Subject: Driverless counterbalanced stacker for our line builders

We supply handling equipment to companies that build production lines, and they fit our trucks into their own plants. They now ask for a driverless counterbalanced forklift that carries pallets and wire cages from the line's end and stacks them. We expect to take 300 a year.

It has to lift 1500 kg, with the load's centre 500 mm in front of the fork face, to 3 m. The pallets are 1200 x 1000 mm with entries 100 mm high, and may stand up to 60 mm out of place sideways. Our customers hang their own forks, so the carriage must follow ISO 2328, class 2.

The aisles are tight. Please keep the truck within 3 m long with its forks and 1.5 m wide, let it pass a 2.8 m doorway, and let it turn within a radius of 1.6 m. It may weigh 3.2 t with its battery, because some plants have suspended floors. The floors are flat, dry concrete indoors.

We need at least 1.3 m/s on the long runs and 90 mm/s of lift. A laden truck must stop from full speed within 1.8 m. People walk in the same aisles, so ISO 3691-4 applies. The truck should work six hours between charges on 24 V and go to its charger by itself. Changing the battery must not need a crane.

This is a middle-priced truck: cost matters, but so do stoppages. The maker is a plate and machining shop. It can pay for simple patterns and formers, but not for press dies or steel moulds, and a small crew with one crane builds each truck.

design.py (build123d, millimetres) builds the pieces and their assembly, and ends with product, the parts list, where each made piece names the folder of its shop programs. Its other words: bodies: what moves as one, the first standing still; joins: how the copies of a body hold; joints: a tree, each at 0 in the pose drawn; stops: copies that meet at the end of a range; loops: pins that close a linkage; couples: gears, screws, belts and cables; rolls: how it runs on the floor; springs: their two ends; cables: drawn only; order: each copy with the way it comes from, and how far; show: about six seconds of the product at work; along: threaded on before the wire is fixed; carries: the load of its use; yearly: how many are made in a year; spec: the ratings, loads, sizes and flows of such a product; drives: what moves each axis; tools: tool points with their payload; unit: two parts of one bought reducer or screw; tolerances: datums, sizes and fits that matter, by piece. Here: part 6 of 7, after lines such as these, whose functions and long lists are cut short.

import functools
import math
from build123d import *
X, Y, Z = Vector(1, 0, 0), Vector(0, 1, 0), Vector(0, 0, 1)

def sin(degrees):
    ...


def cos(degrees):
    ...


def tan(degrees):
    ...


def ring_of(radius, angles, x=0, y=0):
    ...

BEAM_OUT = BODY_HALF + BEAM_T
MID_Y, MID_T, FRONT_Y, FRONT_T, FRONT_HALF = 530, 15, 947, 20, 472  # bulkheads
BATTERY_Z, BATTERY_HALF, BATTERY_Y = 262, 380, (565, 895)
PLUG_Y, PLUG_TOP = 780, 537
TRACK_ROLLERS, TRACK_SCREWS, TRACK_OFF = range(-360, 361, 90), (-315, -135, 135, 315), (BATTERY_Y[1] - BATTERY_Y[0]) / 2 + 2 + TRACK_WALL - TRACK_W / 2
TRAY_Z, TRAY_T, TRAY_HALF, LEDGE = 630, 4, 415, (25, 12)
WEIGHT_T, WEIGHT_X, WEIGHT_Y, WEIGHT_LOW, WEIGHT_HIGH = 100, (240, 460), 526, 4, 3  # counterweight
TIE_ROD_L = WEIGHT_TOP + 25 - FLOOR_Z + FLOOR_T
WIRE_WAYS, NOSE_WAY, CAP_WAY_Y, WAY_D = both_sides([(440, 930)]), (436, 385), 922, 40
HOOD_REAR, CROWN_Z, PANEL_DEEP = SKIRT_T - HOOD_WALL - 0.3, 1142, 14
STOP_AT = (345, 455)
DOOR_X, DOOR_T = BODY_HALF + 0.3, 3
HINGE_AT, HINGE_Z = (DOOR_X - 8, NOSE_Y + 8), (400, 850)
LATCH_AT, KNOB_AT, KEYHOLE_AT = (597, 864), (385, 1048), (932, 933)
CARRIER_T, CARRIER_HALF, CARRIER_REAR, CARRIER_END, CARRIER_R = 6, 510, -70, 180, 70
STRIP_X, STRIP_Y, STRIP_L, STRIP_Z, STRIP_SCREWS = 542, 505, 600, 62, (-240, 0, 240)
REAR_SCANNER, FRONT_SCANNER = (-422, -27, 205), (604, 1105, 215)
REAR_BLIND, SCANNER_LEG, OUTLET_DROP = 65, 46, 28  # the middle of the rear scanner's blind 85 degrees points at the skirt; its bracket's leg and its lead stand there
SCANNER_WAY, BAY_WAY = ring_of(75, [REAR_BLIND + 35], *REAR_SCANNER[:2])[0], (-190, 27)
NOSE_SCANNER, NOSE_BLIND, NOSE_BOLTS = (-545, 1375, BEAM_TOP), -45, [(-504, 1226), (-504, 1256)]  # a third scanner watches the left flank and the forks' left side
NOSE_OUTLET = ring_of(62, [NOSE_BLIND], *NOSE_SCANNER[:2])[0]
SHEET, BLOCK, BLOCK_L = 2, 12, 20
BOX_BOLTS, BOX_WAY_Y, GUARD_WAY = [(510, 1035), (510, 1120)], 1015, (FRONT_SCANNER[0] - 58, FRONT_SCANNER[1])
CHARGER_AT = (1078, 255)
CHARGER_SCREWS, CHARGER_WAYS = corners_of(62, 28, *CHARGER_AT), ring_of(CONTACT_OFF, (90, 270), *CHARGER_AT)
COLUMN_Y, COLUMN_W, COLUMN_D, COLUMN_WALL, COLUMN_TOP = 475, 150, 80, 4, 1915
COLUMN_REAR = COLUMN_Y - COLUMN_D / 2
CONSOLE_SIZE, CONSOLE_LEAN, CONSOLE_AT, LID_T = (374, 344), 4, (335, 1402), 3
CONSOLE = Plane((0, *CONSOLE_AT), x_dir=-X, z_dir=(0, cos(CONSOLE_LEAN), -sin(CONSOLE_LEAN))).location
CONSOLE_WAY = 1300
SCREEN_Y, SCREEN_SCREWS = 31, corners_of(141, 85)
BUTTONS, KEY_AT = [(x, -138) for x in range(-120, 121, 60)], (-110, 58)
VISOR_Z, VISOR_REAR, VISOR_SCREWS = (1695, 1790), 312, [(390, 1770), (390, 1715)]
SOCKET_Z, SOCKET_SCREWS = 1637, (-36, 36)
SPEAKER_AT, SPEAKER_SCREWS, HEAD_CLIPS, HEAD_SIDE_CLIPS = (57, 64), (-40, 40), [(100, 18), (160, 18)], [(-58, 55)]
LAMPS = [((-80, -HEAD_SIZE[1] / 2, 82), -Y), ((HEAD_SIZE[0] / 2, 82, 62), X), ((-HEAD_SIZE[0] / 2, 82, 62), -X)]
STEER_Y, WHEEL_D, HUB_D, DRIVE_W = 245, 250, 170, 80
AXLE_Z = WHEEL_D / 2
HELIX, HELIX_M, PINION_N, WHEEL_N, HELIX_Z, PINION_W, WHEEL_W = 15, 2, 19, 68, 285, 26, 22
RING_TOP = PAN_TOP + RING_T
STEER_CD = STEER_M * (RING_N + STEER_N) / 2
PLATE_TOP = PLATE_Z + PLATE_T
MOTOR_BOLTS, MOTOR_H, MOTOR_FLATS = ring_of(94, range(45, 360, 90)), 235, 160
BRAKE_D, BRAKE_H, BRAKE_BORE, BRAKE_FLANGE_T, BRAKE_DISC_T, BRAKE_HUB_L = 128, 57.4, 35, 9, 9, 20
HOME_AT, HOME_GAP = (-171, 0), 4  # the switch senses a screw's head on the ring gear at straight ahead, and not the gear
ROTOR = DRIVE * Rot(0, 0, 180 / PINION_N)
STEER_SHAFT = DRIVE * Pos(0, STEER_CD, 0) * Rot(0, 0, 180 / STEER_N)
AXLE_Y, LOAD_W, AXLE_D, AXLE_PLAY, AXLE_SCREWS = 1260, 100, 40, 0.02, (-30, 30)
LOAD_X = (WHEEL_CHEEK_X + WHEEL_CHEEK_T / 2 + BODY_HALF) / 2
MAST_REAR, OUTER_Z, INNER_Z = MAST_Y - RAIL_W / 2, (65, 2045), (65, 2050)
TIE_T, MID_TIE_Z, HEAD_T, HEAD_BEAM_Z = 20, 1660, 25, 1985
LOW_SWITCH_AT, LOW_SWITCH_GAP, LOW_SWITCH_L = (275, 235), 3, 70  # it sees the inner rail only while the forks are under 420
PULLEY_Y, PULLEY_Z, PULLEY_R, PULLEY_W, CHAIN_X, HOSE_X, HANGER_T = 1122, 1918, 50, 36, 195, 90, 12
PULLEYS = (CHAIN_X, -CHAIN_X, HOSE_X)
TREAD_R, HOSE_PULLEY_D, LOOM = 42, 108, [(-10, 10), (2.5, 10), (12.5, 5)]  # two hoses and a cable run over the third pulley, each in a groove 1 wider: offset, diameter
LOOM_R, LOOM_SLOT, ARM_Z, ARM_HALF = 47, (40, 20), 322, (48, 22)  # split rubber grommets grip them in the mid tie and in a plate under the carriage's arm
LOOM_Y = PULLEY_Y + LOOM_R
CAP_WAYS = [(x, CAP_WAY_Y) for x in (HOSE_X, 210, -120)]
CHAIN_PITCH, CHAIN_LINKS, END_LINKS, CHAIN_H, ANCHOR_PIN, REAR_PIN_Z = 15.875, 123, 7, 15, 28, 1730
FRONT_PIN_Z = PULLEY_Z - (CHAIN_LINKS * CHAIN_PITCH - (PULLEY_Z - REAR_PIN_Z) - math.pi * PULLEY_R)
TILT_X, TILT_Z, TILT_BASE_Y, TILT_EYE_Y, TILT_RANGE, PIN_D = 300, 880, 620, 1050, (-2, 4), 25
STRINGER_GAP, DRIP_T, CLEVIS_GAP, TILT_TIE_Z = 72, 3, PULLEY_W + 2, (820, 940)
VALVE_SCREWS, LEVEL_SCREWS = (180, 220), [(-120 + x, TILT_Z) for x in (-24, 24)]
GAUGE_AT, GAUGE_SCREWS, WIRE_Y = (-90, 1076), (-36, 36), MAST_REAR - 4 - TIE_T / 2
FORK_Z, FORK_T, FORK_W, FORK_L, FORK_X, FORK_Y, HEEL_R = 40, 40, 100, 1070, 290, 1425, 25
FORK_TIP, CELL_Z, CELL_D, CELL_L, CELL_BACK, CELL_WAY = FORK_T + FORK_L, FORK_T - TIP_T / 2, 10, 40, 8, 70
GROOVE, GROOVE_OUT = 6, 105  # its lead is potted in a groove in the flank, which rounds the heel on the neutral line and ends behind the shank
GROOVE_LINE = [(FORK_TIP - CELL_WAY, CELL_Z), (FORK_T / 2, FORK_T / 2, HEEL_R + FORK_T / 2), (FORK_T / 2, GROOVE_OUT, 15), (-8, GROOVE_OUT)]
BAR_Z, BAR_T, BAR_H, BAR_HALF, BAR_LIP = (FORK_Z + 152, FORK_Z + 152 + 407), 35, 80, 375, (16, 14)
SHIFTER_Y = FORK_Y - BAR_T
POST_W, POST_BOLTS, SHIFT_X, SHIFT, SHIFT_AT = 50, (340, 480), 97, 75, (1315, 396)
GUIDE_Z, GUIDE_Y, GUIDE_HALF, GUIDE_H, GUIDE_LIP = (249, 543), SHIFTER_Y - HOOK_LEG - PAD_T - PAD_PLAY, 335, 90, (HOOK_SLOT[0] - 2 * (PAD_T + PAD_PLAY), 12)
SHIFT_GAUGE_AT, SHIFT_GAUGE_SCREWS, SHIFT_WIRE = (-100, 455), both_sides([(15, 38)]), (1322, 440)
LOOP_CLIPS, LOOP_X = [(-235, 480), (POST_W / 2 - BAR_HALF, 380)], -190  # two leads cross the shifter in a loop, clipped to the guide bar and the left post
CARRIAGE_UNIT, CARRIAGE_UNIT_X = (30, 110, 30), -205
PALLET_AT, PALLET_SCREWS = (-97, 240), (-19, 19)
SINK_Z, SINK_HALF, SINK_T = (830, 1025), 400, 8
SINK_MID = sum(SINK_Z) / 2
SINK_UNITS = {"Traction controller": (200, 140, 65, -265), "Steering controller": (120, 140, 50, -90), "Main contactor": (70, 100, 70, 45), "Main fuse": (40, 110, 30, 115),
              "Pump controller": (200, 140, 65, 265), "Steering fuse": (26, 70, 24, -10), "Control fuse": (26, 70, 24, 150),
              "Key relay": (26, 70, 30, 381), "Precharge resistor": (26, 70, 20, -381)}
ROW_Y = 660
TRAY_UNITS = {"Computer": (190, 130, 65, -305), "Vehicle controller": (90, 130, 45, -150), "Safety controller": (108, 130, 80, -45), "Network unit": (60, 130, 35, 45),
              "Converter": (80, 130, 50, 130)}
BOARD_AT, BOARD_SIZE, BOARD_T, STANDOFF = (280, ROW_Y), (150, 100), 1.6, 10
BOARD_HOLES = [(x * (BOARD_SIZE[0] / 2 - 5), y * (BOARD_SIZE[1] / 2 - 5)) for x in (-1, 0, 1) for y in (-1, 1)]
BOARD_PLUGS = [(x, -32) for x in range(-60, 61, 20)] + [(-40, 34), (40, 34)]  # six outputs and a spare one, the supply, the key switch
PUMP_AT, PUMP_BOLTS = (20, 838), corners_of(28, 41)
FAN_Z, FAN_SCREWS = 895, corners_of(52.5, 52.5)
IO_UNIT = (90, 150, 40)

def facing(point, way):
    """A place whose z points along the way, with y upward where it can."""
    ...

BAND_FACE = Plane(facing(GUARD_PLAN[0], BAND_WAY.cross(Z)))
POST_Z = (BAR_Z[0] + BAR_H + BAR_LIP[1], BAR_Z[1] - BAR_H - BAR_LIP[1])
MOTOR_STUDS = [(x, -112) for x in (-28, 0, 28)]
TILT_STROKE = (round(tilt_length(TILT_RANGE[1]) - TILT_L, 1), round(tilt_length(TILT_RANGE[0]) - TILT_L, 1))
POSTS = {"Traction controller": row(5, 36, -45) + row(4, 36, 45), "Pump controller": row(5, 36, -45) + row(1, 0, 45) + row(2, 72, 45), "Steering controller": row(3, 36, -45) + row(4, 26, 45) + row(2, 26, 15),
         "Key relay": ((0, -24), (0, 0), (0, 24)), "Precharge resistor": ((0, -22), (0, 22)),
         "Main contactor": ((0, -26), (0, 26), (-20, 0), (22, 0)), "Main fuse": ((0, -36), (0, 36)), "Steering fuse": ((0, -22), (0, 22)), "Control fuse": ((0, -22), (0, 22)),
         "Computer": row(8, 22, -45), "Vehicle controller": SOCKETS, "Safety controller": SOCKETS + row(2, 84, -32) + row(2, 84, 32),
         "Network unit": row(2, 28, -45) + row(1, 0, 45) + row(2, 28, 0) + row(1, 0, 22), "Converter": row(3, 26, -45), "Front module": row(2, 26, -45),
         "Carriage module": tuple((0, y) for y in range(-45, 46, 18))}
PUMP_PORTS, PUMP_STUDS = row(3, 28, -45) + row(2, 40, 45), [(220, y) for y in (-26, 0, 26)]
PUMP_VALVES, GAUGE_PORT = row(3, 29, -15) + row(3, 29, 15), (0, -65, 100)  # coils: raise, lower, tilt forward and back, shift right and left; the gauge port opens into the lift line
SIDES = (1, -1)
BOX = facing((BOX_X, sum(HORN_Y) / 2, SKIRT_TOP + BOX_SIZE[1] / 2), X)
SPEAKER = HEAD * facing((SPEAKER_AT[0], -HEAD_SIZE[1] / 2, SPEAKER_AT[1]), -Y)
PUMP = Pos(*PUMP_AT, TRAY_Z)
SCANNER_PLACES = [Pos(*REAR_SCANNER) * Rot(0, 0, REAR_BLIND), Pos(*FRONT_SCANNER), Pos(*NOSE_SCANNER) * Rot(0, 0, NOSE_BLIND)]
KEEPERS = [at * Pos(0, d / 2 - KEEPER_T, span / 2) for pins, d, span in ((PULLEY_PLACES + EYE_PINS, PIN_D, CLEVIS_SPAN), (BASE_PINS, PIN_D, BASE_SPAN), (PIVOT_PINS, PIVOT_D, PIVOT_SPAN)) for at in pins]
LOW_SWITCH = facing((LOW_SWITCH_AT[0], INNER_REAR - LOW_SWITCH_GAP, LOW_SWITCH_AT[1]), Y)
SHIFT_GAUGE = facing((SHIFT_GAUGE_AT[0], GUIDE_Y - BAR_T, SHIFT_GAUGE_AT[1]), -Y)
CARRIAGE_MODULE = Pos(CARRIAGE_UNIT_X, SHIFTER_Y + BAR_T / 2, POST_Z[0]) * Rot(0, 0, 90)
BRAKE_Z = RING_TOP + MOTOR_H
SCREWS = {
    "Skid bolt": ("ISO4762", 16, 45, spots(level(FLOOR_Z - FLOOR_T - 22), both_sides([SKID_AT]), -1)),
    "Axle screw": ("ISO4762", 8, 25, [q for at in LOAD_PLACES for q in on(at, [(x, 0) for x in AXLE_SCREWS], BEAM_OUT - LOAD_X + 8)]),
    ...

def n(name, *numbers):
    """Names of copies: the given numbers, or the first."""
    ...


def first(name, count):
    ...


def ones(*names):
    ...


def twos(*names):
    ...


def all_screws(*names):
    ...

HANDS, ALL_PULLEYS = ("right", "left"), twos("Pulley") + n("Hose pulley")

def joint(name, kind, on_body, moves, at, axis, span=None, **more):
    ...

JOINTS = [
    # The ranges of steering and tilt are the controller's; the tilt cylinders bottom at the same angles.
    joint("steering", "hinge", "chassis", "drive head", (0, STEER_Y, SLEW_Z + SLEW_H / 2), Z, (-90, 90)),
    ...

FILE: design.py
for k, (s, hand) in enumerate(zip(SIDES, HANDS), 1):
    JOINTS += [joint(f"{hand} load wheel", "hinge", "chassis", f"{hand} load wheel", (s * LOAD_X, AXLE_Y, AXLE_Z), -X),
               joint(f"{hand} tilt barrel", "hinge", "chassis", f"{hand} tilt barrel", (s * TILT_X, TILT_BASE_Y, TILT_Z), X),
               joint(f"{hand} tilt rod", "slide", f"{hand} tilt barrel", f"{hand} tilt rod", (s * TILT_X, TILT_EYE_Y, TILT_Z), Y, TILT_STROKE),
               joint(f"{hand} door", "hinge", "chassis", f"{hand} door", (s * HINGE_AT[0], HINGE_AT[1], HINGE_Z[0]), Z * s, (0, 90), after={f"{hand} latch": 90}, holds_by="hand"),
               joint(f"{hand} latch", "hinge", f"{hand} door", f"{hand} latch", (s * DOOR_X, *LATCH_AT), X, (0, 90), holds_by=n("Latch pan", k) + n("Latch handle", k))]


def joined(how, these, those):
    """Each of these to the one of those that stands at its place in the list, or all to a single one."""
    return [[a, those[k * len(those) // len(these)], how] for k, a in enumerate(these)]


def welds(these, *others):
    return [j for those in others for j in joined("weld", these, those)]


BEAMS, OUTER_RAILS, INNER_RAILS = ones("Right beam", "Left beam"), ones("Outer rail", "Left outer rail"), ones("Right inner rail", "Left inner rail")
FLOOR, MID, FRONT = n("Floor"), n("Mid bulkhead"), n("Front bulkhead")
# All welds are MAG fillet or butt seams; those on 2 mm sheet are TIG. The gearbox's flanges and its through threads take liquid sealant
JOINS = [
    *welds(twos("Skirt", "Drive cheek") + BEAMS + MID + FRONT, FLOOR), *welds(twos("Skirt strap"), n("Skirt plate")), *welds(twos("Drive cheek") + n("Column shelf"), MID),
    *welds(BEAMS, MID, FRONT, twos("Skirt")), *welds(n("Battery deck") + first("Stringer", 4), MID, FRONT), *welds(twos("Ledge"), FRONT + MID),
    *welds(first("Stringer", 4), twos("Drip plate")),
    *welds(twos("Wheel cheek", "Pivot lug") + ones("Front cap", "Catch block") + first("Hinge pin half", 4), FRONT), *welds(first("Hood lug", 4), n("Column shelf") + MID),
    *welds(OUTER_RAILS, n("Foot tie"), n("Tilt tie"), n("Mid tie"), n("Top tie"), twos("Foot lug"), twos("Ram seat")), *welds(first("Clevis lug", 4), n("Tilt tie")), *welds(first("Tube bracket", 3), n("Outer rail")),
    *welds(INNER_RAILS, twos("Rail lip"), n("Inner tie", 1), n("Inner tie", 2), n("Mast head"), twos("Roller stub")), *welds(n("Head beam") + twos("Head cheek") + first("Pulley hanger", 6), n("Mast head")),
    *welds(first("Pulley hanger", 6), first("Chain keeper", 3)),
    *welds(twos("Carriage cheek"), n("Guide bar", 1), n("Guide bar", 2), twos("Anchor block")), *welds(n("Roller stub", 3, 4, 5, 6), twos("Carriage cheek")), *welds(n("Hose arm"), n("Guide bar", 2)),
    *welds(twos("End post") + n("Centre post"), n("Fork bar", 1), n("Fork bar", 2)), *welds(first("Hook", 4) + first("Fork hook", 4), twos("Fork bar", "Fork")),
    *welds(first("Backrest slat", 4), n("Backrest rail"), n("Backrest hoop")), *welds(n("Backrest rail"), n("Backrest hoop")),
    *welds(n("Bumper band"), n("Bumper carrier")), *welds(ones("Guard band", "Guard roof", "Guard hoop"), n("Guard wall")), *welds(n("Guard band"), n("Guard roof")),
    *welds(first("Corner block", 16), ones("Side box", "Head", "Pod", "Console")), *welds(ones("Column foot", "Pedestal cap"), n("Pedestal")),
    *welds(ones("Pedestal cap", "Console back", "Visor", "Head"), n("Column")), *welds(n("Head doubler"), n("Head")), *welds(ones("Head lid", "Pod floor"), n("Pole")),
    *welds(twos("Door knob"), twos("Door")), *welds(first("Hinge socket half", 4), twos("Door")),
    *joined("press", twos("Load tyre"), twos("Load hub")), *joined("press", first("Wheel bearing outer ring", 4), twos("Load hub")), *joined("press", n("Drive tyre"), n("Drive hub")),
    *joined("press", twos("Wheel shaft bearing cup", "Pan dowel") + n("Shaft seal"), n("Gear housing")), *joined("press", twos("Layshaft bearing cup"), n("Bearing retainer")),
    *joined("press", twos("Wheel shaft bearing cone", "Layshaft bearing cone"), ones("Wheel shaft", "Bevel pinion")), *joined("press", n("Helical pinion"), n("Traction rotor")),
    *joined("press", n("Crown wheel"), n("Wheel shaft")), *joined("press", twos("Skirt pin"), n("Skirt plate")), *joined("press", twos("Tension bush"), n("Tension plate")),
    *joined("press", first("Pulley bearing outer ring", 6), ALL_PULLEYS), *joined("press", twos("Pivot bush"), twos("Foot lug")),
    *joined("press", first("Thrust pad", 8), first("Roller stub", 6) + twos("Roller stud")), *joined("press", first("Clinch nut", 4), n("Side box")),
    *joined("glue", twos("Tip photocell"), twos("Fork")), *joined("snap", twos("Door plug"), twos("Door")),
    *joined("rests", n("Shift pad", 3, 4), n("Hook", 3, 4)),  # its ears keep each from sliding out
    *[["Battery-1", roller, "rests"] for roller in first("Track roller", 2 * len(TRACK_ROLLERS))],
]


def put(copies, way=None, travel=None, **more):
    return {"put": copies, **({"from": list(way), "travel": travel} if way else {}), **more}


def group(name, *steps):
    return {"group": name, "steps": list(steps)}


def singly(copies, way, travel):
    return [put([copy], way, travel) for copy in copies]


def handed(copies, travel, way=1):
    """Right copies from the right, then left ones from the left."""
    half = len(copies) // 2
    return [put(copies[:half], X * way, travel), put(copies[half:], X * -way, travel)]


def screwed(name, *numbers):
    """Screws go in along their own axes; those that point the same way share a step."""
    _, _, length, places = SCREWS[name]
    ways = {}
    for k in numbers or range(1, len(places) + 1):
        ways.setdefault(tuple(round(v, 4) + 0.0 for v in Plane(places[k - 1]).z_dir), []).append(f"{name}-{k}")
    return [put(copies, way, length + 2) for way, copies in ways.items()]


def held(out, away, *numbers):
    """Axle holders drop into their pins' slots; they and their bolts come from so far out along the pin."""
    ways = [(k, [list(Plane(KEEPERS[k - 1]).z_dir * out), list(away)]) for k in numbers]
    return [step for k, path in ways for step in (put(n("Axle holder", k), path=[[0, 0, 6], *path]), put(n("Holder bolt", 2 * k - 1, 2 * k), path=path))]


def bearing(name, rings, k):
    return [f"{name} {ring}-{k}" for ring in rings]


RINGS, TAPER = ("outer ring", "inner ring"), ("cup", "cone")
CONSOLE_IN, REAR_WAY = Plane(CONSOLE).z_dir, Plane(SCANNER_PLACES[0]).x_dir
# The frame and the mast's parts are welded, bored and painted before anything is fitted to them; their groups list both together
ORDER = [
    put(FLOOR), put(MID, Z, 20), put(FRONT, Z, 20), put(twos("Drive cheek"), Z, 20), put(n("Battery deck"), X, 950), put(twos("Ledge"), X, 950), *singly(first("Stringer", 4), Z, 300),
    put(twos("Drip plate"), -Z, 20), put(n("Catch block"), -Y, 20),
    put(twos("Skirt"), Z, 250), *handed(BEAMS, 60), put(twos("Wheel cheek", "Pivot lug"), Y, 30), put(ones("Front cap", "Column shelf"), Z, 30),
    put(twos("Hood lug"), -Y, 130), put(n("Hood lug", 3, 4), Z, 20), put(first("Hinge pin half", 4), Y, 20),
    put(first("Floor grommet", 3), Z, 30), put(first("Cap grommet", 3), Z, 15), put(twos("Nose grommet"), -Y, 25), put(twos("Skid"), -Z, 10), *screwed("Skid bolt"),
    *[step for k, s in enumerate(SIDES, 1) for step in (
        group(f"load wheel {k}", put(n("Load hub", k)), put(n("Load tyre", k), X, 110), put(bearing("Wheel bearing", RINGS, 2 * k - 1), X * s, 30), put(n("Axle tube", k), X * -s, 80),
              put(bearing("Wheel bearing", RINGS, 2 * k), X * -s, 30), put(n("Axle spacer", 2 * k - 1), X * s, 10), put(n("Axle spacer", 2 * k), X * -s, 10)),
        put([f"@load wheel {k}"], Y, 220), put(n("Load axle", k), X * s, 185))],
    *screwed("Axle screw"),
    *[put(n(name, 2 * k + 1, 2 * k + 2), path=[[0, 0, 230], [0, -560, 0]]) for name, count in (("Weight seat", 1), ("Low counterweight", WEIGHT_LOW), ("High counterweight", WEIGHT_HIGH)) for k in range(count)],
    put(first("Tie rod", 4), Z, TIE_ROD_L + 10), put(first("Tie rod washer", 4), Z, 30), put(first("Tie rod nut", 4), Z, 30),
    group("drive", put(n("Gear housing")), put(bearing("Wheel shaft bearing", TAPER, 1), -X, 35), put(n("Shaft seal"), -X, 12), put(n("Wheel shaft"), -X, 150),
          put(n("Shaft spacer"), X, 130), put(bearing("Wheel shaft bearing", TAPER, 2), X, 100), put(n("Crown shim"), X, 80), *[put(n("Crown key", k), path=[[0, 0, -12 * s], [75, 0, 0]]) for k, s in enumerate(SIDES, 1)],
          group("pinion cartridge", put(n("Bearing retainer")), put(bearing("Layshaft bearing", TAPER, 1), -Z, 20), put(n("Bevel pinion"), -Z, 105), put(n("Bearing spacer"), Z, 85),
                put(bearing("Layshaft bearing", TAPER, 2), Z, 60)),
          put(n("Pinion shim"), Z, 50), put(["@pinion cartridge"], Z, 140), *screwed("Retainer screw"),
          put(n("Layshaft key"), path=[[5, 0, 0], [0, 0, 50]]), put(n("Helical wheel"), Z, 55), put(n("Layshaft nut"), Z, 20), put(n("Crown wheel"), X, 80), put(n("Crown nut"), X, 25),
          group("cover", put(n("Housing cover")), put(n("Cover seal"), -X, 10)), put(["@cover"], X, 15), *screwed("Cover screw"), put(twos("Sealing ring"), X, 5), put(twos("Oil plug"), X, 15),
          group("drive wheel", put(n("Drive hub")), put(n("Drive tyre"), -X, 90)), put(["@drive wheel"], -X, 120), *screwed("Wheel bolt"),
          put(twos("Pan dowel"), Z, 20), put(n("Ring gear"), Z, 25), *screwed("Pan bolt"), *screwed("Home flag screw"), put(n("Breather ring"), Z, 5), put(n("Breather"), Z, 15),
          put(ones("Slewing inner ring", "Slewing outer ring"), Z, 10), *screwed("Inner ring bolt"), put(n("Drive plate"), Z, 30), *screwed("Outer ring bolt"),
          group("traction motor", put(ones("Traction stator", "Traction rotor")), put(twos("Motor key"), Plane(ROTOR).x_dir, 10), put(n("Helical pinion"), -Z, 30),
                put(ones("Brake flange", "Brake body", "Brake disc"), Z, 85), *screwed("Brake screw"), put(n("Motor encoder"), Z, 30), *screwed("Encoder screw")),
          put(["@traction motor"], path=[[0, 0, PINION_W], [0, 0, 90]], lead=math.pi * HELIX_M * PINION_N / sin(HELIX), at=[0, STEER_Y, HELIX_Z]), *screwed("Motor bolt"), put(n("Home switch"), Z, 65), put(n("Switch nut"), Z, 30),
          put(ones("Steering reducer", "Steering motor", "Steering encoder", "Steering shaft"), Z, 90), *screwed("Reducer bolt"), put(n("Motor key", 3), Plane(STEER_SHAFT).x_dir, 10),
          put(n("Steering pinion"), -Z, 35), put(n("Pinion washer"), -Z, 10), *screwed("Pinion screw")),
    put(["@drive"], path=[[0, 0, 395], [0, -560, 0]]), *screwed("Drive plate bolt"),
    group("skirt plate", put(n("Skirt plate")), put(twos("Skirt strap"), Y, 20), put(twos("Skirt pin"), -Z, 20)), put(["@skirt plate"], path=[[0, 0, 55], [0, -140, 0]]), *screwed("Skirt bolt"),
    *[put(n("Roller track", k + 1) + n("Track roller", *range(k * len(TRACK_ROLLERS) + 1, (k + 1) * len(TRACK_ROLLERS) + 1)), path=[[0, 0, 25], [950, 0, 0]]) for k in (0, 1)],
    put(all_screws("Track screw"), path=[[0, 0, 90], [950, 0, 0]]),
    put(n("Battery"), X, 900), *[put(n("Battery stop", k), path=[[0, 0, 25], [s * 160, 0, 0]]) for k, s in enumerate(SIDES, 1)], *screwed("Battery bolt"),
    put(n("Plunger body", 3) + n("Plunger pin", 3), Z, 42), put(n("Fan"), path=[[0, -110, 0], [0, 0, 250]]), put(all_screws("Fan screw"), path=[[0, -110, 0], [0, 0, 300]]),

    group("tray", put(n("Equipment tray")), put(ones("Pump block", "Pump motor", "Oil tank"), Z, 20), *screwed("Pump bolt"), put(ones(*TRAY_UNITS), Z, 20), *screwed("Tray unit screw"), put(n("Pressure sensor"), -Y, 14),
          put(first("Standoff", len(BOARD_HOLES)), Z, 10), put(n("Distribution board"), Z, 10), *screwed("Board screw")),
    put(["@tray"], path=[[0, 0, 9], [950, 0, 0]]), *screwed("Tray screw"),
    *[step for k, s in enumerate(SIDES, 1) for step in (
        group(f"tilt cylinder {k}", put(n("Tilt barrel", k) + n("Tilt rod", k) + n("Base ball", k)), put(n("Rod end nut", k), Y, 50), put(n("Rod end", k) + n("Rod end ball", k), Y, 40)),
        put([f"@tilt cylinder {k}"], Y, 400), put(n("Base spacer", 2 * k - 1, 2 * k), Z, 60), put(n("Base pin", k), X * s, 112))], *held(20, Z * 300, 6, 7),
    group("mast",
          put(n("Mid tie")), put(OUTER_RAILS, Y, 110), put(ones("Foot tie", "Tilt tie"), -Y, 20), put(n("Top tie"), -Y, 60), put(twos("Foot lug") + first("Clevis lug", 4), -Y, 30), *handed(twos("Ram seat"), 20),
          put(first("Tube bracket", 3), X, 20), put(first("Tube clamp", 3), -Y, 20), *screwed("Tube clamp screw"),
          *handed(twos("Pivot bush"), 30), *[put(n("Lift barrel", k) + n("Lift rod", k), X * s, 110) for k, s in enumerate(SIDES, 1)], *screwed("Barrel bolt"),
          *handed(twos("Barrel strap"), 45), *screwed("Strap bolt"), put(n("Height switch"), -Y, 35), put(n("Height switch nut"), -Y, 45),
          put(n("Tie hose grommet"), Z, 30), put(ones("Height gauge", "Lowering valve"), Z, 20), *screwed("Gauge screw"), *screwed("Valve screw"), put(n("Inclinometer"), -Y, 20), *screwed("Inclinometer screw"),
          group("inner mast", put(n("Mast head")), put(INNER_RAILS, -Z, 20), put(twos("Inner tie"), -Y, 20), put(n("Head beam") + twos("Head cheek"), -Z, 20), put(first("Pulley hanger", 6), -Z, 80), put(first("Chain keeper", 3), Y, 80),
                *handed(twos("Rail lip"), 20), *handed(twos("Roller stub"), 20), *handed(twos("Mast roller"), 35), *handed(twos("Thrust pad"), 10), put(n("Wire eye"), -Z, 15),
                *[step for k, way in enumerate((-X, X, -X), 1) for step in (
                    group(f"pulley {k}", put([ALL_PULLEYS[k - 1]]), put(bearing("Pulley bearing", RINGS, 2 * k - 1), way, 20), put(n("Pulley washer", k), -way, 20), put(bearing("Pulley bearing", RINGS, 2 * k), -way, 20),
                          put(n("Pulley shim", 2 * k - 1), way, 5), put(n("Pulley shim", 2 * k), -way, 5)),
                    put([f"@pulley {k}"], -Z, 100), put(n("Clevis pin", k), way, 190))], *held(18, Y * -200, 1, 2, 3)),
          put(["@inner mast"], Z, 2000),
          *[step for k, s in enumerate(SIDES, 1) for step in (
              group(f"top roller {k}", put(n("Roller stud", k)), put(n("Mast roller", 6 + k), X * -s, 35), put(n("Thrust pad", 6 + k), X * -s, 10)), put([f"@top roller {k}"], Y, 110))], *handed(twos("Dowel bush"), 22), *screwed("Stud bolt"),
          put(twos("Rod spacer"), Y, 70), *screwed("Rod bolt"),
          group("carriage", put(n("Guide bar", 1)), put(twos("Carriage cheek"), -Y, 20), put(n("Guide bar", 2), Y, 20), *handed(twos("Anchor block"), 20, -1), put(n("Hose arm"), -Y, 20),
                group("hose tensioner", put(n("Tension plate")), put(twos("Tension bush"), Z, 15), put(n("Arm hose grommet"), Z, 18), put(twos("Tension spring"), Z, 45)),
                put(["@hose tensioner"], -Z, 20), put(twos("Guide screw"), -Z, 95), put(ones("Loop clip", "Loop clip liner"), Y, 10), *screwed("Loop clip screw", 1),
                *handed(n("Roller stub", 3, 4, 5, 6), 20), *handed(n("Mast roller", 3, 4, 5, 6), 35), *handed(n("Thrust pad", 3, 4, 5, 6), 10),
                put(ones("Shift barrel", "Shift rod"), Y, 120), *screwed("Shift barrel bolt"), put(n("Shift gauge"), -Y, 20), *screwed("Shift gauge screw")),
          put(["@carriage"], -Z, 540),
          *[step for k in (1, 2, 3, 4) for step in (group(f"anchor {k}", put(n("Chain anchor", k)), put(n("Anchor lock nut", k), -Z, 80)), put([f"@anchor {k}"], Z, 70))], put(first("Anchor nut", 4), -Z, 40),
          put(first("Chain end", 4), Z, 20), put(n("Anchor pin", 1, 3), -X, 42), put(n("Anchor pin", 2, 4), X, 42),
          put(n("Anchor pin nut", 1, 3), X, 10), put(n("Anchor pin nut", 2, 4), -X, 10),
          group("shifter", put(n("Fork bar", 2)), put(twos("End post") + n("Centre post"), Z, 20), put(n("Fork bar", 1), Z, 20), put(first("Hook", 4), -Y, 20),
                put(twos("Shift pad"), -Z, 45), put(n("Shift pad", 3, 4), Z, 45), put(n("Grease nipple", 3, 4), Z, 10), put(n("Grease nipple", 5, 6), -Z, 10),
                put(twos("Depth camera") + ones("Carriage module", "Pallet sensor"), Y, 40), *screwed("Depth camera screw"), *screwed("Carriage module screw"), *screwed("Pallet sensor screw")),
          group("shift lug", put(n("Shift lug")), put(n("Wire eye", 2), Z, 15)),
          *[put([copy], path=[[out, 0, 0], [0, 120, 0]]) for copy, out in (("Rod washer-1", 88), ("Rod sleeve-1", 82), ("@shift lug", 82), ("Rod washer-2", 32))],
          put(n("Rod nut"), X, 24), put(["@shifter"], X, 900), *screwed("Shift lug bolt"), put(n("Loop clip", 2) + n("Loop clip liner", 2), -X, 40), *screwed("Loop clip screw", 2)),
    put(["@mast"], Y, 400), *handed(twos("Pivot pin"), 90, -1), *held(260, Z * 1100, 8, 9), *handed(twos("Grease nipple"), 10), put(first("Eye spacer", 4), Z, 60), *handed(n("Clevis pin", 4, 5), 80), *held(20, Z * 400, 4, 5),
    *[step for k, s in enumerate(SIDES, 1) for step in (
        group(f"fork {k}", put(n("Fork", k)), put(n("Fork hook", 2 * k - 1, 2 * k), -Y, 20), put(n("Tip photocell", k), Y, 55)), put([f"@fork {k}"], X * s, 160),
        put(n("Plunger body", k) + n("Plunger pin", k), Z, 42))],
    group("backrest", put(n("Backrest hoop")), put(n("Backrest rail"), Y, 60), put(first("Backrest slat", 4), Y, 60)), put(["@backrest"], Z, 360), *screwed("Backrest bolt"),
    put(ones("Charging plate", "Pilot contact") + twos("Charging contact"), -X, 20), *screwed("Charger screw"),
    group("bumper", put(n("Bumper carrier")), put(n("Bumper band"), -Y, 260), put(n("Bumper edge"), -Z, 60), *screwed("Edge screw", 1, 2, 3, 4, 5)), put(["@bumper"], -Y, 260), put(n("Bumper grommet"), Z, 12),
    *screwed("Bumper screw"), group("scanner bracket", put(n("Scanner bracket")), put(n("Scanner grommet"), REAR_WAY, 10)), put(["@scanner bracket"], -REAR_WAY, 80), *screwed("Scanner foot screw"),
    put(ones("Scanner base", "Scanner window"), -REAR_WAY, 90), *screwed("Scanner screw", 1, 2, 3, 4),
    group("nose scanner", put(n("Nose bracket")), put(n("Bumper grommet", 2), Z, 12), put(n("Scanner base", 3) + n("Scanner window", 3), -Z, 50), *screwed("Nose scanner screw")),
    put(["@nose scanner"], Z, 120), *screwed("Nose bracket bolt"),
    *[step for k, s in enumerate(SIDES, 1) for step in (
        group(f"side strip {k}", put(n("Strip rail", k)), put(n("Side edge", k), X * s, 20), *screwed("Edge screw", 4 + 2 * k, 5 + 2 * k)), put([f"@side strip {k}"], X * s, 50))], *screwed("Strip screw"),
    group("guard", put(n("Guard wall")), put(n("Guard band"), Z, 80), put(n("Guard roof"), Z, 20), put(n("Guard hoop"), -Z, 20), put(n("Scanner grommet", 2), Z, 10),
          *screwed("Clip screw", 3, 4), put(n("Clip nut", 3, 4), path=[list(BAND_FACE.z_dir * -14), [0, 0, -70], [200, 0, 0]]), put(n("Scanner base", 2) + n("Scanner window", 2), -Z, 160),
          *screwed("Scanner screw", 5, 6, 7, 8)), put(["@guard"], X, 20), *screwed("Guard screw"),
    group("side box", put(n("Side box")), put(first("Corner block", 4), X, 25), put(first("Clinch nut", 4), -X, 5), *screwed("Clip screw", 1, 2), put(twos("Clip nut"), Y, 12)), put(["@side box"], X, 60), *screwed("Box bolt"), put(n("Box grommet"), X, 10), put(n("Box grommet", 2), Z, 10),
    put(n("Front module"), X, 100), *screwed("Module screw"),
    put(n("Side box lid"), X, 10), *screwed("Lid screw", 1, 2, 3, 4),
    *[step for k, s in enumerate(SIDES, 1) for step in (
        group(f"door {k}", put(n("Door", k)), put(n("Hinge socket half", 2 * k - 1, 2 * k), X * -s, 10), put(n("Door knob", k), X * s, 10), put(n("Door plug", k), X * s, 12),
              put(n("Latch pan", k) + n("Latch handle", k), X * s, 40), *screwed("Latch pan screw", *range(4 * k - 3, 4 * k + 1)), put(n("Latch bracket", k), X * -s, 35), *screwed("Bracket screw", 2 * k - 1, 2 * k)),
        put([f"@door {k}"], path=[[0, 0, 24], [s * 60, 0, 0]]), put(n("Latch cam", k), path=[[-s * 6, 0, 0], [0, 30, 0], [0, 0, 300]]))], *screwed("Cam bolt"),
    group("deck", put(n("Deck")), *[put(n("Stop button body", k) + n("Stop button head", k), Z, 55) for k in (1, 2)], put(n("Panel nut", 7, 8), -Z, 50)),
    put(twos("Deck buffer"), Z, 15), put(["@deck"], Z, 170),
    put(first("Deck sleeve", 4), Z, 10), *screwed("Deck screw"),
    group("column", put(n("Column foot")), put(n("Pedestal"), Z, 20), put(n("Pedestal cap"), Z, 20), put(n("Column"), Z, 20), put(ones("Console back", "Visor"), -Y, 20),
          put(n("Head"), Z, 20), put(n("Head doubler"), Z, 130), put(n("Corner block", 5, 6, 7, 8), Z, 25), *screwed("Clip screw", 5, 6, 7), put(n("Clip nut", 5, 6), Y, 12), put(n("Clip nut", 7), -X, 12),
          put(ones("Obstacle camera", "Obstacle camera glass"), -Y, 100), *screwed("Camera screw"), put(n("Service socket"), X, 10), *screwed("Socket screw"),
          group("console", put(n("Console")), put(n("Corner block", 13, 14, 15, 16), Y, 25), put(ones("Screen frame", "Screen glass"), -CONSOLE_IN, 45), *screwed("Screen screw"),
                put(first("Push button", 5), -CONSOLE_IN, 40), put(first("Panel nut", 5), CONSOLE_IN, 40), put(n("Key switch"), X, 45), put(n("Panel nut", 6), -X, 45)),
          put(["@console"], -Y, 20), *screwed("Lid screw", 13, 14, 15, 16), put(n("Speaker"), -Y, 40), *screwed("Speaker screw"),
          *[put(n("Lamp body", k) + n("Lamp lens", k), way, 20) for k, (_, way) in enumerate(LAMPS, 1)], *screwed("Lamp bolt"),
          group("pole", put(n("Head lid")), put(n("Pole"), Z, 20), put(n("Pod floor"), Z, 20), put(n("Antenna"), Z, 20), put(n("Panel nut", 9), -Z, 20),
                group("pod", put(n("Pod")), put(n("Corner block", 9, 10, 11, 12), -Z, 25), put(n("Box grommet", 3), Z, 10), put(n("Beacon"), Z, 20), *screwed("Beacon screw"),
                      put(n("Lidar riser"), Z, 55), put(n("Lidar"), Z, 20), *screwed("Lidar bolt"),
                      put(n("Navigation camera"), path=[[0, -15, 0], [0, 0, -80]]), *screwed("Eye screw")),
                put(["@pod"], Z, 20), *screwed("Lid screw", 9, 10, 11, 12)),
          put(["@pole"], Z, 20), *screwed("Lid screw", 5, 6, 7, 8)),
    put(["@column"], Z, 30), *screwed("Column bolt"),
    group("controllers", put(n("Heat spreader")), put(ones(*SINK_UNITS), -Y, 20), *screwed("Controller screw")), put(["@controllers"], -Y, 540), *screwed("Spreader bolt"),
    put(twos("Hood mount"), Z, 15), put(n("Hood"), -Y, 400), put(twos("Hood sleeve"), -Y, 10), put(n("Hood sleeve", 3, 4), Z, 10), *screwed("Hood screw"),
]


# Cables and hoses. The ties, clips and spiral wrap that bundle them and hold them to the plates are left out

def line(d, finish, *items):
    """A line through corners that are rounded to three diameters and more. A body's name stands before the corners that it carries."""
    body, corners = "chassis", []
    for item in items:
        if isinstance(item, str):
            body = item
        else:
            corners.append((body, Vector(item)))
    ways = [(b - a).normalized() for (_, a), (_, b) in zip(corners, corners[1:])]
    points = [(*corners[0], ways[0])]
    for (body, corner), a, b in zip(corners[1:], ways, ways[1:]):
        back = BEND * d * tan(a.get_angle(b) / 2)
        points += [(body, corner - a * back, a), (body, corner + b * back, b)]
    points.append((*corners[-1], ways[-1]))
    apart = [points[0], *(q for before, q in zip(points, points[1:]) if (q[1] - before[1]).length > 0.5)]
    return {"d": d, "finish": finish, "through": [[body, [round(v, 2) for v in point], [round(v, 4) for v in way]] for body, point, way in apart]}


def wire(*items, d=6):
    return line(d, "black rubber", *items)


def lead(sign, *items, d=12):
    return line(d, {"+": "red rubber", "-": "black rubber", "~": "orange rubber"}[sign], *items)


def hose(*items, d=10):
    return line(d, "black rubber", *items)


def terminal(name, k, to, beside=(0, 0)):
    """A unit's terminal, and the point straight out from it at z (on the tray) or y (on the heat spreader) = to."""
    u, v = (a + b for a, b in zip(POSTS[name][k], beside))
    if name in TRAY_UNITS:
        _, _, high, x = TRAY_UNITS[name]
        return [Vector(x + u, ROW_Y + v, z) for z in (TRAY_Z + high + 12, to)]
    _, _, high, x = SINK_UNITS[name]
    return [Vector(x + u, y, SINK_MID + v) for y in (MID_Y - SINK_T - high - 12, to)]


def plug(k, to):
    return [Vector(BOARD_AT[0] + BOARD_PLUGS[k][0], BOARD_AT[1] + BOARD_PLUGS[k][1], z) for z in (TRAY_Z + STANDOFF + BOARD_T + 12, to)]


def port(at, to, beside=0, high=154):
    return [Vector(PUMP_AT[0] + at[0], PUMP_AT[1] + at[1] + beside, z) for z in (TRAY_Z + high, to)]


def into(points):
    return points[::-1]


def local(place, *points):
    return [(place * Pos(point)).position for point in points]


def up_column(start, dx, dy, top):
    """One lane of the column's loom, from the tray to a height."""
    return [*start, (start[-1].X, 575 + dy, start[-1].Z), (dx, 575 + dy, start[-1].Z), (dx, 575 + dy, 1057 + dy), (dx, COLUMN_Y + dy, 1057 + dy), (dx, COLUMN_Y + dy, top)]


def over_pulley(x, radius):
    return ["inner mast", (x, PULLEY_Y - radius, PULLEY_Z), *[(x, y, z) for y, z in ring_of(radius / cos(15), range(165, 0, -30), PULLEY_Y, PULLEY_Z)], (x, PULLEY_Y + radius, PULLEY_Z)]


def up_mast(k):
    """One line of the loom: from under the front cap, in a loop to the mast, over the third pulley and down through the tensioner."""
    x = HOSE_X + LOOM[k][0]
    return [(x, CAP_WAY_Y, 880), (x, CAP_WAY_Y, 1090), (x, 985, 1040), "outer mast", (x, PULLEY_Y - LOOM_R, 1040), (x, PULLEY_Y - LOOM_R, MID_TIE_Z + 60), *over_pulley(x, LOOM_R),
            "hose tensioner", (x, LOOM_Y, ARM_Z + 30), (x, LOOM_Y, LOOM_TURNS[k]), "carriage"]


def shift_loop(off):
    """One of the two leads from the carriage to the forks, so far outside their middle line. The loop is 350 long between clips that are 210 apart at most, and rolls along with the shift."""
    (fixed, top), (moving, low), y = *LOOP_CLIPS, (GUIDE_Y + SHIFTER_Y) / 2
    turn = ring_of(((top - low) / 2 + off) / cos(15), range(75, -90, -30), LOOP_X, (top + low) / 2)
    return ["carriage", (fixed - 20, LOOP_LANE, top - 40 - off), (fixed - 50 - off, y, top - 40 - off), (fixed - 50 - off, y, top + off), *[(x, y, z) for x, z in turn],
            "forks", (moving + 10, y, low - off), (moving - 26 + off, y, low - off), (moving - 26 + off, y, low - 38 + off), (moving + 45, y, low - 38 + off)]


def on_module(k, to):
    """A socket of the carriage module, counted from the middle of the truck, and the point over it at z = to."""
    return local(CARRIAGE_MODULE, *[(*POSTS["Carriage module"][k], z) for z in (CARRIAGE_UNIT[2] + 12, to - POST_Z[0])])


def along_fork(s):
    """A photocell's lead: into the groove behind the shank, round the heel, along the blade and across to the tip's middle."""
    x, middle = FORK_W / 2 - GROOVE / 2, FORK_T + HEEL_R
    heel = ring_of((HEEL_R + FORK_T / 2) / cos(15), (195, 225, 255), middle, middle)
    return local(Pos(s * FORK_X, FORK_Y, FORK_Z), (x, -20, GROOVE_OUT), (x, FORK_T / 2 - 1, GROOVE_OUT - 1), *[(x, y, z) for y, z in heel], (x, *GROOVE_LINE[0]), (0, *GROOVE_LINE[0]),
                 (0, FORK_TIP - CELL_BACK - CELL_L, CELL_Z))


def console_lead(dx, *places):
    return [(dx, COLUMN_REAR - 28, CONSOLE_WAY), *local(CONSOLE, *places)]


BEND, LOOM_TURNS, LOOP_LANE = 3.1, (205, 188, 222), 1360
TRACTION, STEERING, PUMPING, CONTACTOR, FUSE = "Traction controller", "Steering controller", "Pump controller", "Main contactor", "Main fuse"
KEY, PRECHARGE = "Key relay", "Precharge resistor"
KEY_LINE = [(KEY, 2), (PUMPING, 7), (STEERING, 8), (TRACTION, 7), (PRECHARGE, 1)]
COMPUTER, VEHICLE, SAFETY, NETWORK, CONVERTER = TRAY_UNITS
PLUG_X, CHAIN_RUN, VALVE = BATTERY_HALF + 45, END_LINKS * CHAIN_PITCH + CHAIN_H / 2, Vector(sum(VALVE_SCREWS) / 2, MAST_REAR - TIE_T / 2 - 5, TILT_TIE_Z[1] + 20)
MODULE = [local(BOX, (*at, SHEET + IO_UNIT[2] + 12), (*at, 86)) for at in POSTS["Front module"]]
BAR_MID, CAMERA_TOP = SHIFTER_Y + BAR_T / 2, POST_Z[0] + 36
RISER_Y, ENCODER_TOP = WIRE_WAYS[0][1], BRAKE_Z + BRAKE_H + 32

# Rails. Battery 24 V, 355 A fuse: plug, main fuse, 400 A contactor, then the traction (130 A) and pump (160 A) controllers, and behind a 50 A fuse the steering controller (25 A);
#   two wires, no return through the chassis. Control 24 V, 12 A: main fuse, 20 A fuse, isolated converter, distribution board, whose relay the key switch closes; its fused outputs feed the computer, the vehicle and safety
#   controllers, the network unit, the fan and the key relay's coil. Key 24 V, 4 A: 20 A fuse, key relay with its 10 A fuse, then the key inputs of the three motor controllers, which keep logic and CAN through a stop,
#   and the 15 ohm precharge resistor to the contactor's load side (1.7 A at most). The contactor is closed only once the controllers report their capacitors within 2 V of the battery.
#   Valves 24 V, 2 A: from two relays of the safety controller to the supply pins of the vehicle controller's valve outputs, one for raising and forward tilt, one for the rest.
#   Sensors, lamps and the screen are fed through the lead from the unit that reads or drives them.
#   The charger's plate goes to the battery's second plug, and is dead until a charger speaks on the pilot contact and the battery closes its own contactor.
# Drivers. Traction controller: motor, first channel of its encoder, and the brake through the safety controller's relay. Steering controller: motor, first channel of its encoder, home switch.
#   Pump controller: pump motor. All three hang on the vehicle controller's CAN line, as do the battery and, through the front module, the inclinometer's first channel.
#   Vehicle controller: six valve coils, height gauge, buttons, service socket, lamps, beacon. Computer: screen, speaker, obstacle and navigation cameras.
#   Network unit: antenna, computer, safety controller, lidar, and the carriage line to the carriage module, which serves the depth cameras, pallet sensor and shift gauge.
# Stops. The safety controller reads, each on a lead of its own, the stop buttons, the three safety edges in series, the three scanners, the second channels of both encoders and of the inclinometer, the height switch,
#   the lift pressure and the contactor's mirror contact. It switches the scanners' fields with speed and steering angle, each long enough for the brake alone.
#   It allows 0.3 m/s forks first, where a pallet hides the path (ISO 3691-4), and 0.3 m/s any way unless the height switch reports the forks low; a broken lead reads as raised, and the height gauge
#   must agree whenever the switch changes. With the forks raised and the mast over 0.5 degrees forward, it cuts the valves for raising and forward tilt.
#   It stops lifting after 0.5 s over 13.6 MPa, which is 110% of the rated load on its way up (the rated load takes 12.6 with friction and line losses; set with test weights),
#   and lowering when the pressure falls under that of the empty forks (slack chains).
#   A scanner's stop is ramped down on the motor first. Every stop then opens, by separate contacts, the contactor's coil, the three controllers' safe torque off, the brake's lead and the valves' supply:
#   the brake falls and the valves shut on their springs.
CABLES = [
    *[line(CHAIN_H, "blackened steel", "outer mast", (x, PULLEY_Y - PULLEY_R, REAR_PIN_Z + CHAIN_RUN), *over_pulley(x, PULLEY_R), "carriage", (x, PULLEY_Y + PULLEY_R, FRONT_PIN_Z + CHAIN_RUN)) for x in PULLEYS[:2]],
    line(1.2, "steel", "outer mast", (GAUGE_AT[0], WIRE_Y, MID_TIE_Z + HEAD_T + 72), "inner mast", (GAUGE_AT[0], WIRE_Y, HEAD_BEAM_Z - 14)),
    line(1.2, "steel", "carriage", (SHIFT_GAUGE_AT[0] + 31, *SHIFT_WIRE), "forks", (SHIFT_X - 6, *SHIFT_WIRE)),
    # Power
    lead("+", (PLUG_X, PLUG_Y + 18, PLUG_TOP), (PLUG_X, PLUG_Y + 18, 800), (PLUG_X, 590, 800), (115, 590, 800), (115, 425, 800), *into(terminal(FUSE, 0, 425)), d=13),
    lead("-", (PLUG_X, PLUG_Y - 18, PLUG_TOP), (PLUG_X, PLUG_Y - 18, 775), (PLUG_X, 590, 775), (150, 590, 775), (150, 400, 775), *into(terminal(PUMPING, 1, 400, (0, -6))), d=13),
    lead("+", *terminal(FUSE, 1, 400, (3, 0)), *into(terminal(CONTACTOR, 1, 400))),
    lead("+", *terminal(CONTACTOR, 0, 385, (-6, 0)), *into(terminal(TRACTION, 4, 385))),
    lead("+", *terminal(CONTACTOR, 0, 370, (6, 0)), *into(terminal(PUMPING, 0, 370))),
    lead("-", *terminal(PUMPING, 1, 345, (0, 6)), *into(terminal(TRACTION, 3, 345))),
    lead("+", *terminal(CONTACTOR, 0, 420, (0, -9)), *into(terminal("Steering fuse", 0, 420)), d=6),
    lead("+", *terminal("Steering fuse", 1, 438), *into(terminal(STEERING, 0, 438)), d=6),
    lead("-", *terminal(TRACTION, 3, 405, (0, -9)), *into(terminal(STEERING, 1, 405)), d=6),
    *[lead("~", *terminal(TRACTION, 2 - k, 300 - 20 * k), (-x / 2 - 30, STEER_Y + 20 - 20 * k, 900), "drive head", (-x, STEER_Y - 30, 740), (-x, STEER_Y + y, 680), (-x, STEER_Y + y, RING_TOP + MOTOR_H - 22))
      for k, (x, y) in enumerate(MOTOR_STUDS)],
    *[lead("~", *terminal(PUMPING, 2 + k, 325 - 18 * k), (95 - 18 * k, 325 - 18 * k, 745), (95 - 18 * k, 690, 745), *into(port(at, 880))) for k, at in enumerate(PUMP_STUDS)],
    *[lead(sign, (-BEAM_OUT, y, z), (-NOSE_WAY[0] + 7 * s, y, z), (-NOSE_WAY[0] + 7 * s, y, NOSE_WAY[1]), (-NOSE_WAY[0] + 7 * s, PLUG_Y + 18 * s, NOSE_WAY[1]), (-PLUG_X + 7 * s, PLUG_Y + 18 * s, PLUG_TOP - 110))
      for sign, s, (y, z) in zip("+-", (-1, 1), CHARGER_WAYS)],
    wire((-BEAM_OUT, *CHARGER_AT), (-460, *CHARGER_AT), (-460, 1040, 275), (-NOSE_WAY[0], 1010, NOSE_WAY[1] - 11), (-NOSE_WAY[0], 900, NOSE_WAY[1] - 11), (-405, 860, NOSE_WAY[1] - 11),
         (-405, PLUG_Y, NOSE_WAY[1] - 11), (-405, PLUG_Y, PLUG_TOP - 110), d=4),
    # Control supply
    lead("+", *terminal(FUSE, 1, 450, (9, 0)), *into(terminal("Control fuse", 1, 450)), d=4),
    lead("+", *terminal(CONVERTER, 0, 728), (104, 430, 728), (135, 430, 830), *into(terminal("Control fuse", 0, 440)), d=4),
    lead("-", *terminal(CONVERTER, 1, 728), (130, 420, 728), (215, 420, 800), *into(terminal(PUMPING, 1, 430, (9, 0))), d=4),
    wire(*terminal(CONVERTER, 2, 720), *into(plug(7, 720))),
    *[wire(*plug(k, z), *into(terminal(name, socket, z))) for k, (name, socket, z) in enumerate(((NETWORK, 1, 730), (SAFETY, 5, 760), (VEHICLE, 5, 768), (COMPUTER, 7, 812)))],
    wire(*plug(4, 825), (110, 720, 825), (110, FRONT_Y - 12, 825), (110, FRONT_Y - 12, FAN_Z), (60, FRONT_Y - 12, FAN_Z), d=4),
    # Key supply and precharge
    wire(*plug(5, 758), (162, 600, 758), (162, 435, 758), (215, 435, 835), (SINK_UNITS[KEY][3], 435, 835), *into(terminal(KEY, 0, 435)), d=4),
    lead("+", *terminal("Control fuse", 0, 425, (0, 3)), *into(terminal(KEY, 1, 425)), d=4),
    *[lead("+", *terminal(a, j, y, (0, 2)), *into(terminal(b, k, y, (0, -2))), d=4)
      for (a, j), (b, k), y in zip(KEY_LINE, KEY_LINE[1:], (425, 410, 432, 410))],
    lead("+", *terminal(PRECHARGE, 0, 358), *into(terminal(CONTACTOR, 0, 358, (0, 6))), d=4),
    # Signals between the units
    wire(*terminal(COMPUTER, 6, 742), (-210, 590, 742), (-10, 590, 742), *into(terminal(NETWORK, 0, 742))),
    wire(*terminal(COMPUTER, 5, 745), *into(terminal(VEHICLE, 3, 745))),
    wire(*terminal(VEHICLE, 8, 745), *into(terminal(SAFETY, 6, 745))),
    wire(*terminal(VEHICLE, 2, 735), (-122, 365, 735), (-160, 365, 972), *into(terminal(TRACTION, 8, 400, (0, -4)))),
    wire(*terminal(TRACTION, 8, 420, (0, 4)), *into(terminal(STEERING, 3, 420))),
    wire(*terminal(STEERING, 6, 375, (0, 4)), *into(terminal(PUMPING, 5, 375))),
    wire(*terminal(VEHICLE, 12, 704), (-164, 562, 704), (445, 562, 704), (445, PLUG_Y, 704), (PLUG_X, PLUG_Y, 600), (PLUG_X, PLUG_Y, PLUG_TOP), d=4),
    *[wire(*terminal(VEHICLE, socket, z), (terminal(VEHICLE, socket, z)[1].X + 7, 740, z), (-60, PUMP_AT[1] + at[1], z), *into(port(at, z, high=188)), d=4)
      for socket, at, z in zip((11, 17, 15, 10, 16, 14), PUMP_VALVES, (836, 844, 852) * 2)],
    # The safety controller's outputs and its own inputs
    wire(*terminal(SAFETY, 2, 750), (-17, 410, 750), *into(terminal(CONTACTOR, 2, 410))),
    wire(*terminal(SAFETY, 13, 738), (-31, 440, 738), (67, 425, 860), *into(terminal(CONTACTOR, 3, 425)), d=4),
    wire(*terminal(SAFETY, 3, 756), (-95, 625, 756), (-95, 330, 756), (-200, 315, 860), *into(terminal(TRACTION, 6, 315))),
    wire(*terminal(SAFETY, 18, 770), (-87, 438, 770), *into(terminal(STEERING, 7, 438)), d=4),
    wire(*terminal(SAFETY, 19, 764), (10, 355, 764), (190, 355, 940), *into(terminal(PUMPING, 6, 355)), d=4),
    wire(*terminal(SAFETY, 21, 765), (437, 735, 765), (437, 938, 765), (437, 938, NOSE_WAY[1] + 9), (437, 990, NOSE_WAY[1] + 9), (LOW_SWITCH_AT[0], 990, 365),
         "outer mast", *local(LOW_SWITCH, (0, 0, -LOW_SWITCH_L - 35), (0, 0, -LOW_SWITCH_L)), d=4),
    wire(*terminal(SAFETY, 20, 815), *[(CAP_WAYS[2][0] + 9, CAP_WAY_Y, z) for z in (835, 1070)], (-111, 985, 1020), "outer mast", *[(-120, MAST_REAR - TIE_T - 10, TILT_Z + z) for z in (130, 20)], d=4),
    wire(*terminal(SAFETY, 4, 744), (-62, 636, 744), (-110, 636, 740), *into(terminal(VEHICLE, 13, 740)), d=4),
    wire(*terminal(SAFETY, 10, 745), (-10, 690, 745), *local(PUMP * facing(GAUGE_PORT, -Y), (0, 0, 75), (0, 0, 40)), d=4),
    wire(*terminal(SAFETY, 17, 736), (20, 700, 736), (59, 680, 715), *into(terminal(NETWORK, 4, 715)), d=4),
    # Drive unit
    wire(*terminal(TRACTION, 5, 260), (25, STEER_Y + 5, 960), "drive head", (10, STEER_Y, 760), (6, STEER_Y, ENCODER_TOP)),
    wire(*terminal(SAFETY, 14, 760), (-59, 350, 760), (-59, 330, 945), (-45, STEER_Y - 25, 945), "drive head", (-14, STEER_Y - 6, 760), (-12, STEER_Y, ENCODER_TOP), d=5),
    wire(*terminal(SAFETY, 15, 752), (-31, 330, 752), (-31, 320, 920), (10, STEER_Y + 40, 920), "drive head", (0, STEER_Y + 15, 750), (0, STEER_Y + 55, 690), (0, STEER_Y + 55, BRAKE_Z + BRAKE_H)),
    wire(*terminal(STEERING, 2, 425), (-54, 425, 700), (90, 400, 700), (90, STEER_Y + STEER_CD, PLATE_TOP + 190), (52, STEER_Y + STEER_CD, PLATE_TOP + 190), d=8),
    wire(*terminal(STEERING, 5, 395), (-70, 395, 715), (0, STEER_Y + STEER_CD, 715), (0, STEER_Y + STEER_CD, PLATE_TOP + 262)),
    wire(*terminal(SAFETY, 12, 750), (-59, 490, 750), (-14, STEER_Y + STEER_CD + 14, 725), (-14, STEER_Y + STEER_CD + 14, PLATE_TOP + 262), d=5),
    wire(*terminal(STEERING, 4, 360), (-103, 360, 700), (HOME_AT[0], STEER_Y, 600), (HOME_AT[0], STEER_Y, PLATE_TOP + 24)),
    # Stop circuit; its wires go down at the front bulkhead, clear of the battery's way out
    *[wire(*terminal(SAFETY, k, 830), (s * 80, 630, 900), (s * 80, 600, 1050), (s * 80, 500, 1050), (s * STOP_AT[0], STOP_AT[1], 1050), (s * STOP_AT[0], STOP_AT[1], CROWN_Z - 50)) for k, s in enumerate((-1, 1))],
    *[wire(*terminal(SAFETY, k, z), (s * 60 - 45, 735, z), (s * 455, 715, z), (s * 455, WIRE_WAYS[0][1], z), (s * 455, WIRE_WAYS[0][1], 330),
           (s * WIRE_WAYS[0][0], WIRE_WAYS[0][1], 200), (s * WIRE_WAYS[0][0], WIRE_WAYS[0][1], 48), (s * (STRIP_X + 16), 860, 48),
           (s * (STRIP_X + 16), 830, STRIP_Z), (s * (STRIP_X + 16), STRIP_Y + STRIP_L / 2, STRIP_Z), d=4) for k, s, z in ((9, -1, 800), (11, 1, 818))],
    *[wire((s * (STRIP_X + 8), STRIP_Y - STRIP_L / 2, STRIP_Z), (s * (STRIP_X + 8), CARRIER_END, STRIP_Z), d=4) for s in SIDES],
    wire(*terminal(SAFETY, 7, 778), (-150, 560, 778), (-150, 300, 778), (BAY_WAY[0], 200, 560), (*BAY_WAY, 460), (*BAY_WAY, 42), (*SCANNER_WAY, 42), (*SCANNER_WAY, REAR_SCANNER[2] - OUTLET_DROP),
         *local(SCANNER_PLACES[0], (73, 0, -OUTLET_DROP), (40, 0, -OUTLET_DROP))),
    wire(*terminal(SAFETY, 8, 785), (445, 690, 785), (445, RISER_Y, 785), (445, RISER_Y, NOSE_WAY[1] - 3), (445, BOX_WAY_Y - 3, NOSE_WAY[1] - 3), (545, BOX_WAY_Y - 3, NOSE_WAY[1] - 3),
         (GUARD_WAY[0], 1040, 340), (*GUARD_WAY, 335), (*GUARD_WAY, FRONT_SCANNER[2] - OUTLET_DROP), (FRONT_SCANNER[0] - 40, FRONT_SCANNER[1], FRONT_SCANNER[2] - OUTLET_DROP), d=5),
    wire(*terminal(SAFETY, 16, 790), (-59, 728, 790), (-440, 728, 790), (-440, RISER_Y, 790), (-440, RISER_Y, NOSE_WAY[1] + 11), (-440, 990, NOSE_WAY[1] + 11), (-475, 1020, NOSE_WAY[1] + 11), (-490, 1060, 330), (-490, 1165, 310),
         (-490, 1215, 250), (*NOSE_OUTLET, 250), (*NOSE_OUTLET, NOSE_SCANNER[2] - OUTLET_DROP), *local(SCANNER_PLACES[2], (40, 0, -OUTLET_DROP)), d=5),
    # Mast and carriage
    wire(*terminal(VEHICLE, 6, 714), (-200, 655, 714), (-200, 553, 714), (455, 553, 714), (455, 860, 714), (430, RISER_Y, 680), (430, RISER_Y, NOSE_WAY[1] - 3), (430, BOX_WAY_Y + 3, NOSE_WAY[1] - 3),
         (MODULE[0][1].X, BOX_WAY_Y + 3, NOSE_WAY[1] - 3), *into(MODULE[0]), d=5),
    wire(*MODULE[1], (MODULE[1][1].X, BOX_WAY_Y, 440), (540, BOX_WAY_Y, NOSE_WAY[1] + 4), (420, BOX_WAY_Y, NOSE_WAY[1] + 4), (380, 1040, 340), "outer mast", (322, MAST_REAR - 4, 440), (322, MAST_REAR - 4, 760),
         (-120, MAST_REAR - TIE_T - 10, 800), (-120, MAST_REAR - TIE_T - 10, TILT_Z - 20), d=5),
    wire(*terminal(VEHICLE, 9, 810), (*CAP_WAYS[2], 830), (*CAP_WAYS[2], 1050), (-200, 990, 1010), "outer mast", (-322, MAST_REAR - 4, 1100), (-322, MAST_REAR - 4, 1600), (-150, 1015, 1630),
         (-150, 1015, 1717), (-150, GAUGE_AT[1], 1717), (GAUGE_AT[0] - 28, GAUGE_AT[1], 1717)),
    wire(*terminal(NETWORK, 3, 830), (HOSE_X + 10, 740, 830), *up_mast(2), (HOSE_X + 10, 1290, LOOM_TURNS[2]), (-40, 1290, 260), (-40, 1290, 352), (-40, LOOP_LANE, 352), (-140, LOOP_LANE, 438),
         *shift_loop(2.2), (-280, BAR_MID, 350), *into(on_module(5, 350)), d=5),
    wire("forks", *on_module(0, 374), (-20, BAR_MID, 374), (-20, BAR_MID, CAMERA_TOP), d=5),
    wire("forks", (20, BAR_MID, CAMERA_TOP), (20, BAR_MID, POST_Z[1] - 36), d=5),
    wire("forks", *on_module(1, 386), (PALLET_AT[0], FORK_Y + 14, 386), (PALLET_AT[0], FORK_Y + 14, PALLET_AT[1] + 20), d=4),
    *[wire("forks", *on_module(2 + k, z), (x, SHIFTER_Y + 2, z), (x, SHIFTER_Y - 4, 300), (x, SHIFTER_Y - 4, FORK_Z + GROOVE_OUT), *along_fork(s), d=3)
      for k, (s, x, z) in enumerate(((1, -84, 396), (-1, -92, 404)))],
    wire("carriage", *local(SHIFT_GAUGE, (-25, 10, 18), (-60, 10, 18)), (-165, SHIFT_WIRE[0], 443), (-190, LOOP_LANE, 443), *shift_loop(-2.4), (-280, BAR_MID, 362), *into(on_module(4, 362)), d=4),
    # Column
    wire(*up_column(terminal(COMPUTER, 1, 800), -5, -10, CONSOLE_WAY), *console_lead(-5, (-5, -60, 62), (-5, SCREEN_Y, 62), (-5, SCREEN_Y, 38))),
    wire(*up_column(terminal(VEHICLE, 0, 795), 5, -10, CONSOLE_WAY), *console_lead(5, (-5, BUTTONS[2][1], 58), (-5, BUTTONS[2][1], 34)), d=5),
    *[wire(*local(CONSOLE, (a[0] + 5, a[1], 34), (a[0] + 5, a[1], 48), (b[0] - 5, b[1], 48), (b[0] - 5, b[1], 34)), d=4) for a, b in zip(BUTTONS, BUTTONS[1:])],
    wire(*up_column(plug(8, 834) + [Vector(200, 640, 834)], 0, -18, CONSOLE_WAY - 7), (0, COLUMN_REAR - 20, CONSOLE_WAY - 7), *local(CONSOLE, (-100, *KEY_AT), (40 - CONSOLE_SIZE[0] / 2, *KEY_AT)), d=4),
    wire(*up_column(terminal(COMPUTER, 2, 824), -15, 0, sum(VISOR_Z) / 2), (0, COLUMN_REAR + 10, sum(VISOR_Z) / 2), (0, 405, sum(VISOR_Z) / 2), d=5),
    wire(*up_column(terminal(VEHICLE, 1, 803), 15, 0, SOCKET_Z), (COLUMN_W / 2, COLUMN_Y, SOCKET_Z), d=5),
    wire(*up_column(terminal(COMPUTER, 3, 809), 15, 8, COLUMN_TOP + SPEAKER_AT[1]), *local(SPEAKER, (0, 0, -62), (0, 0, -36)), d=5),
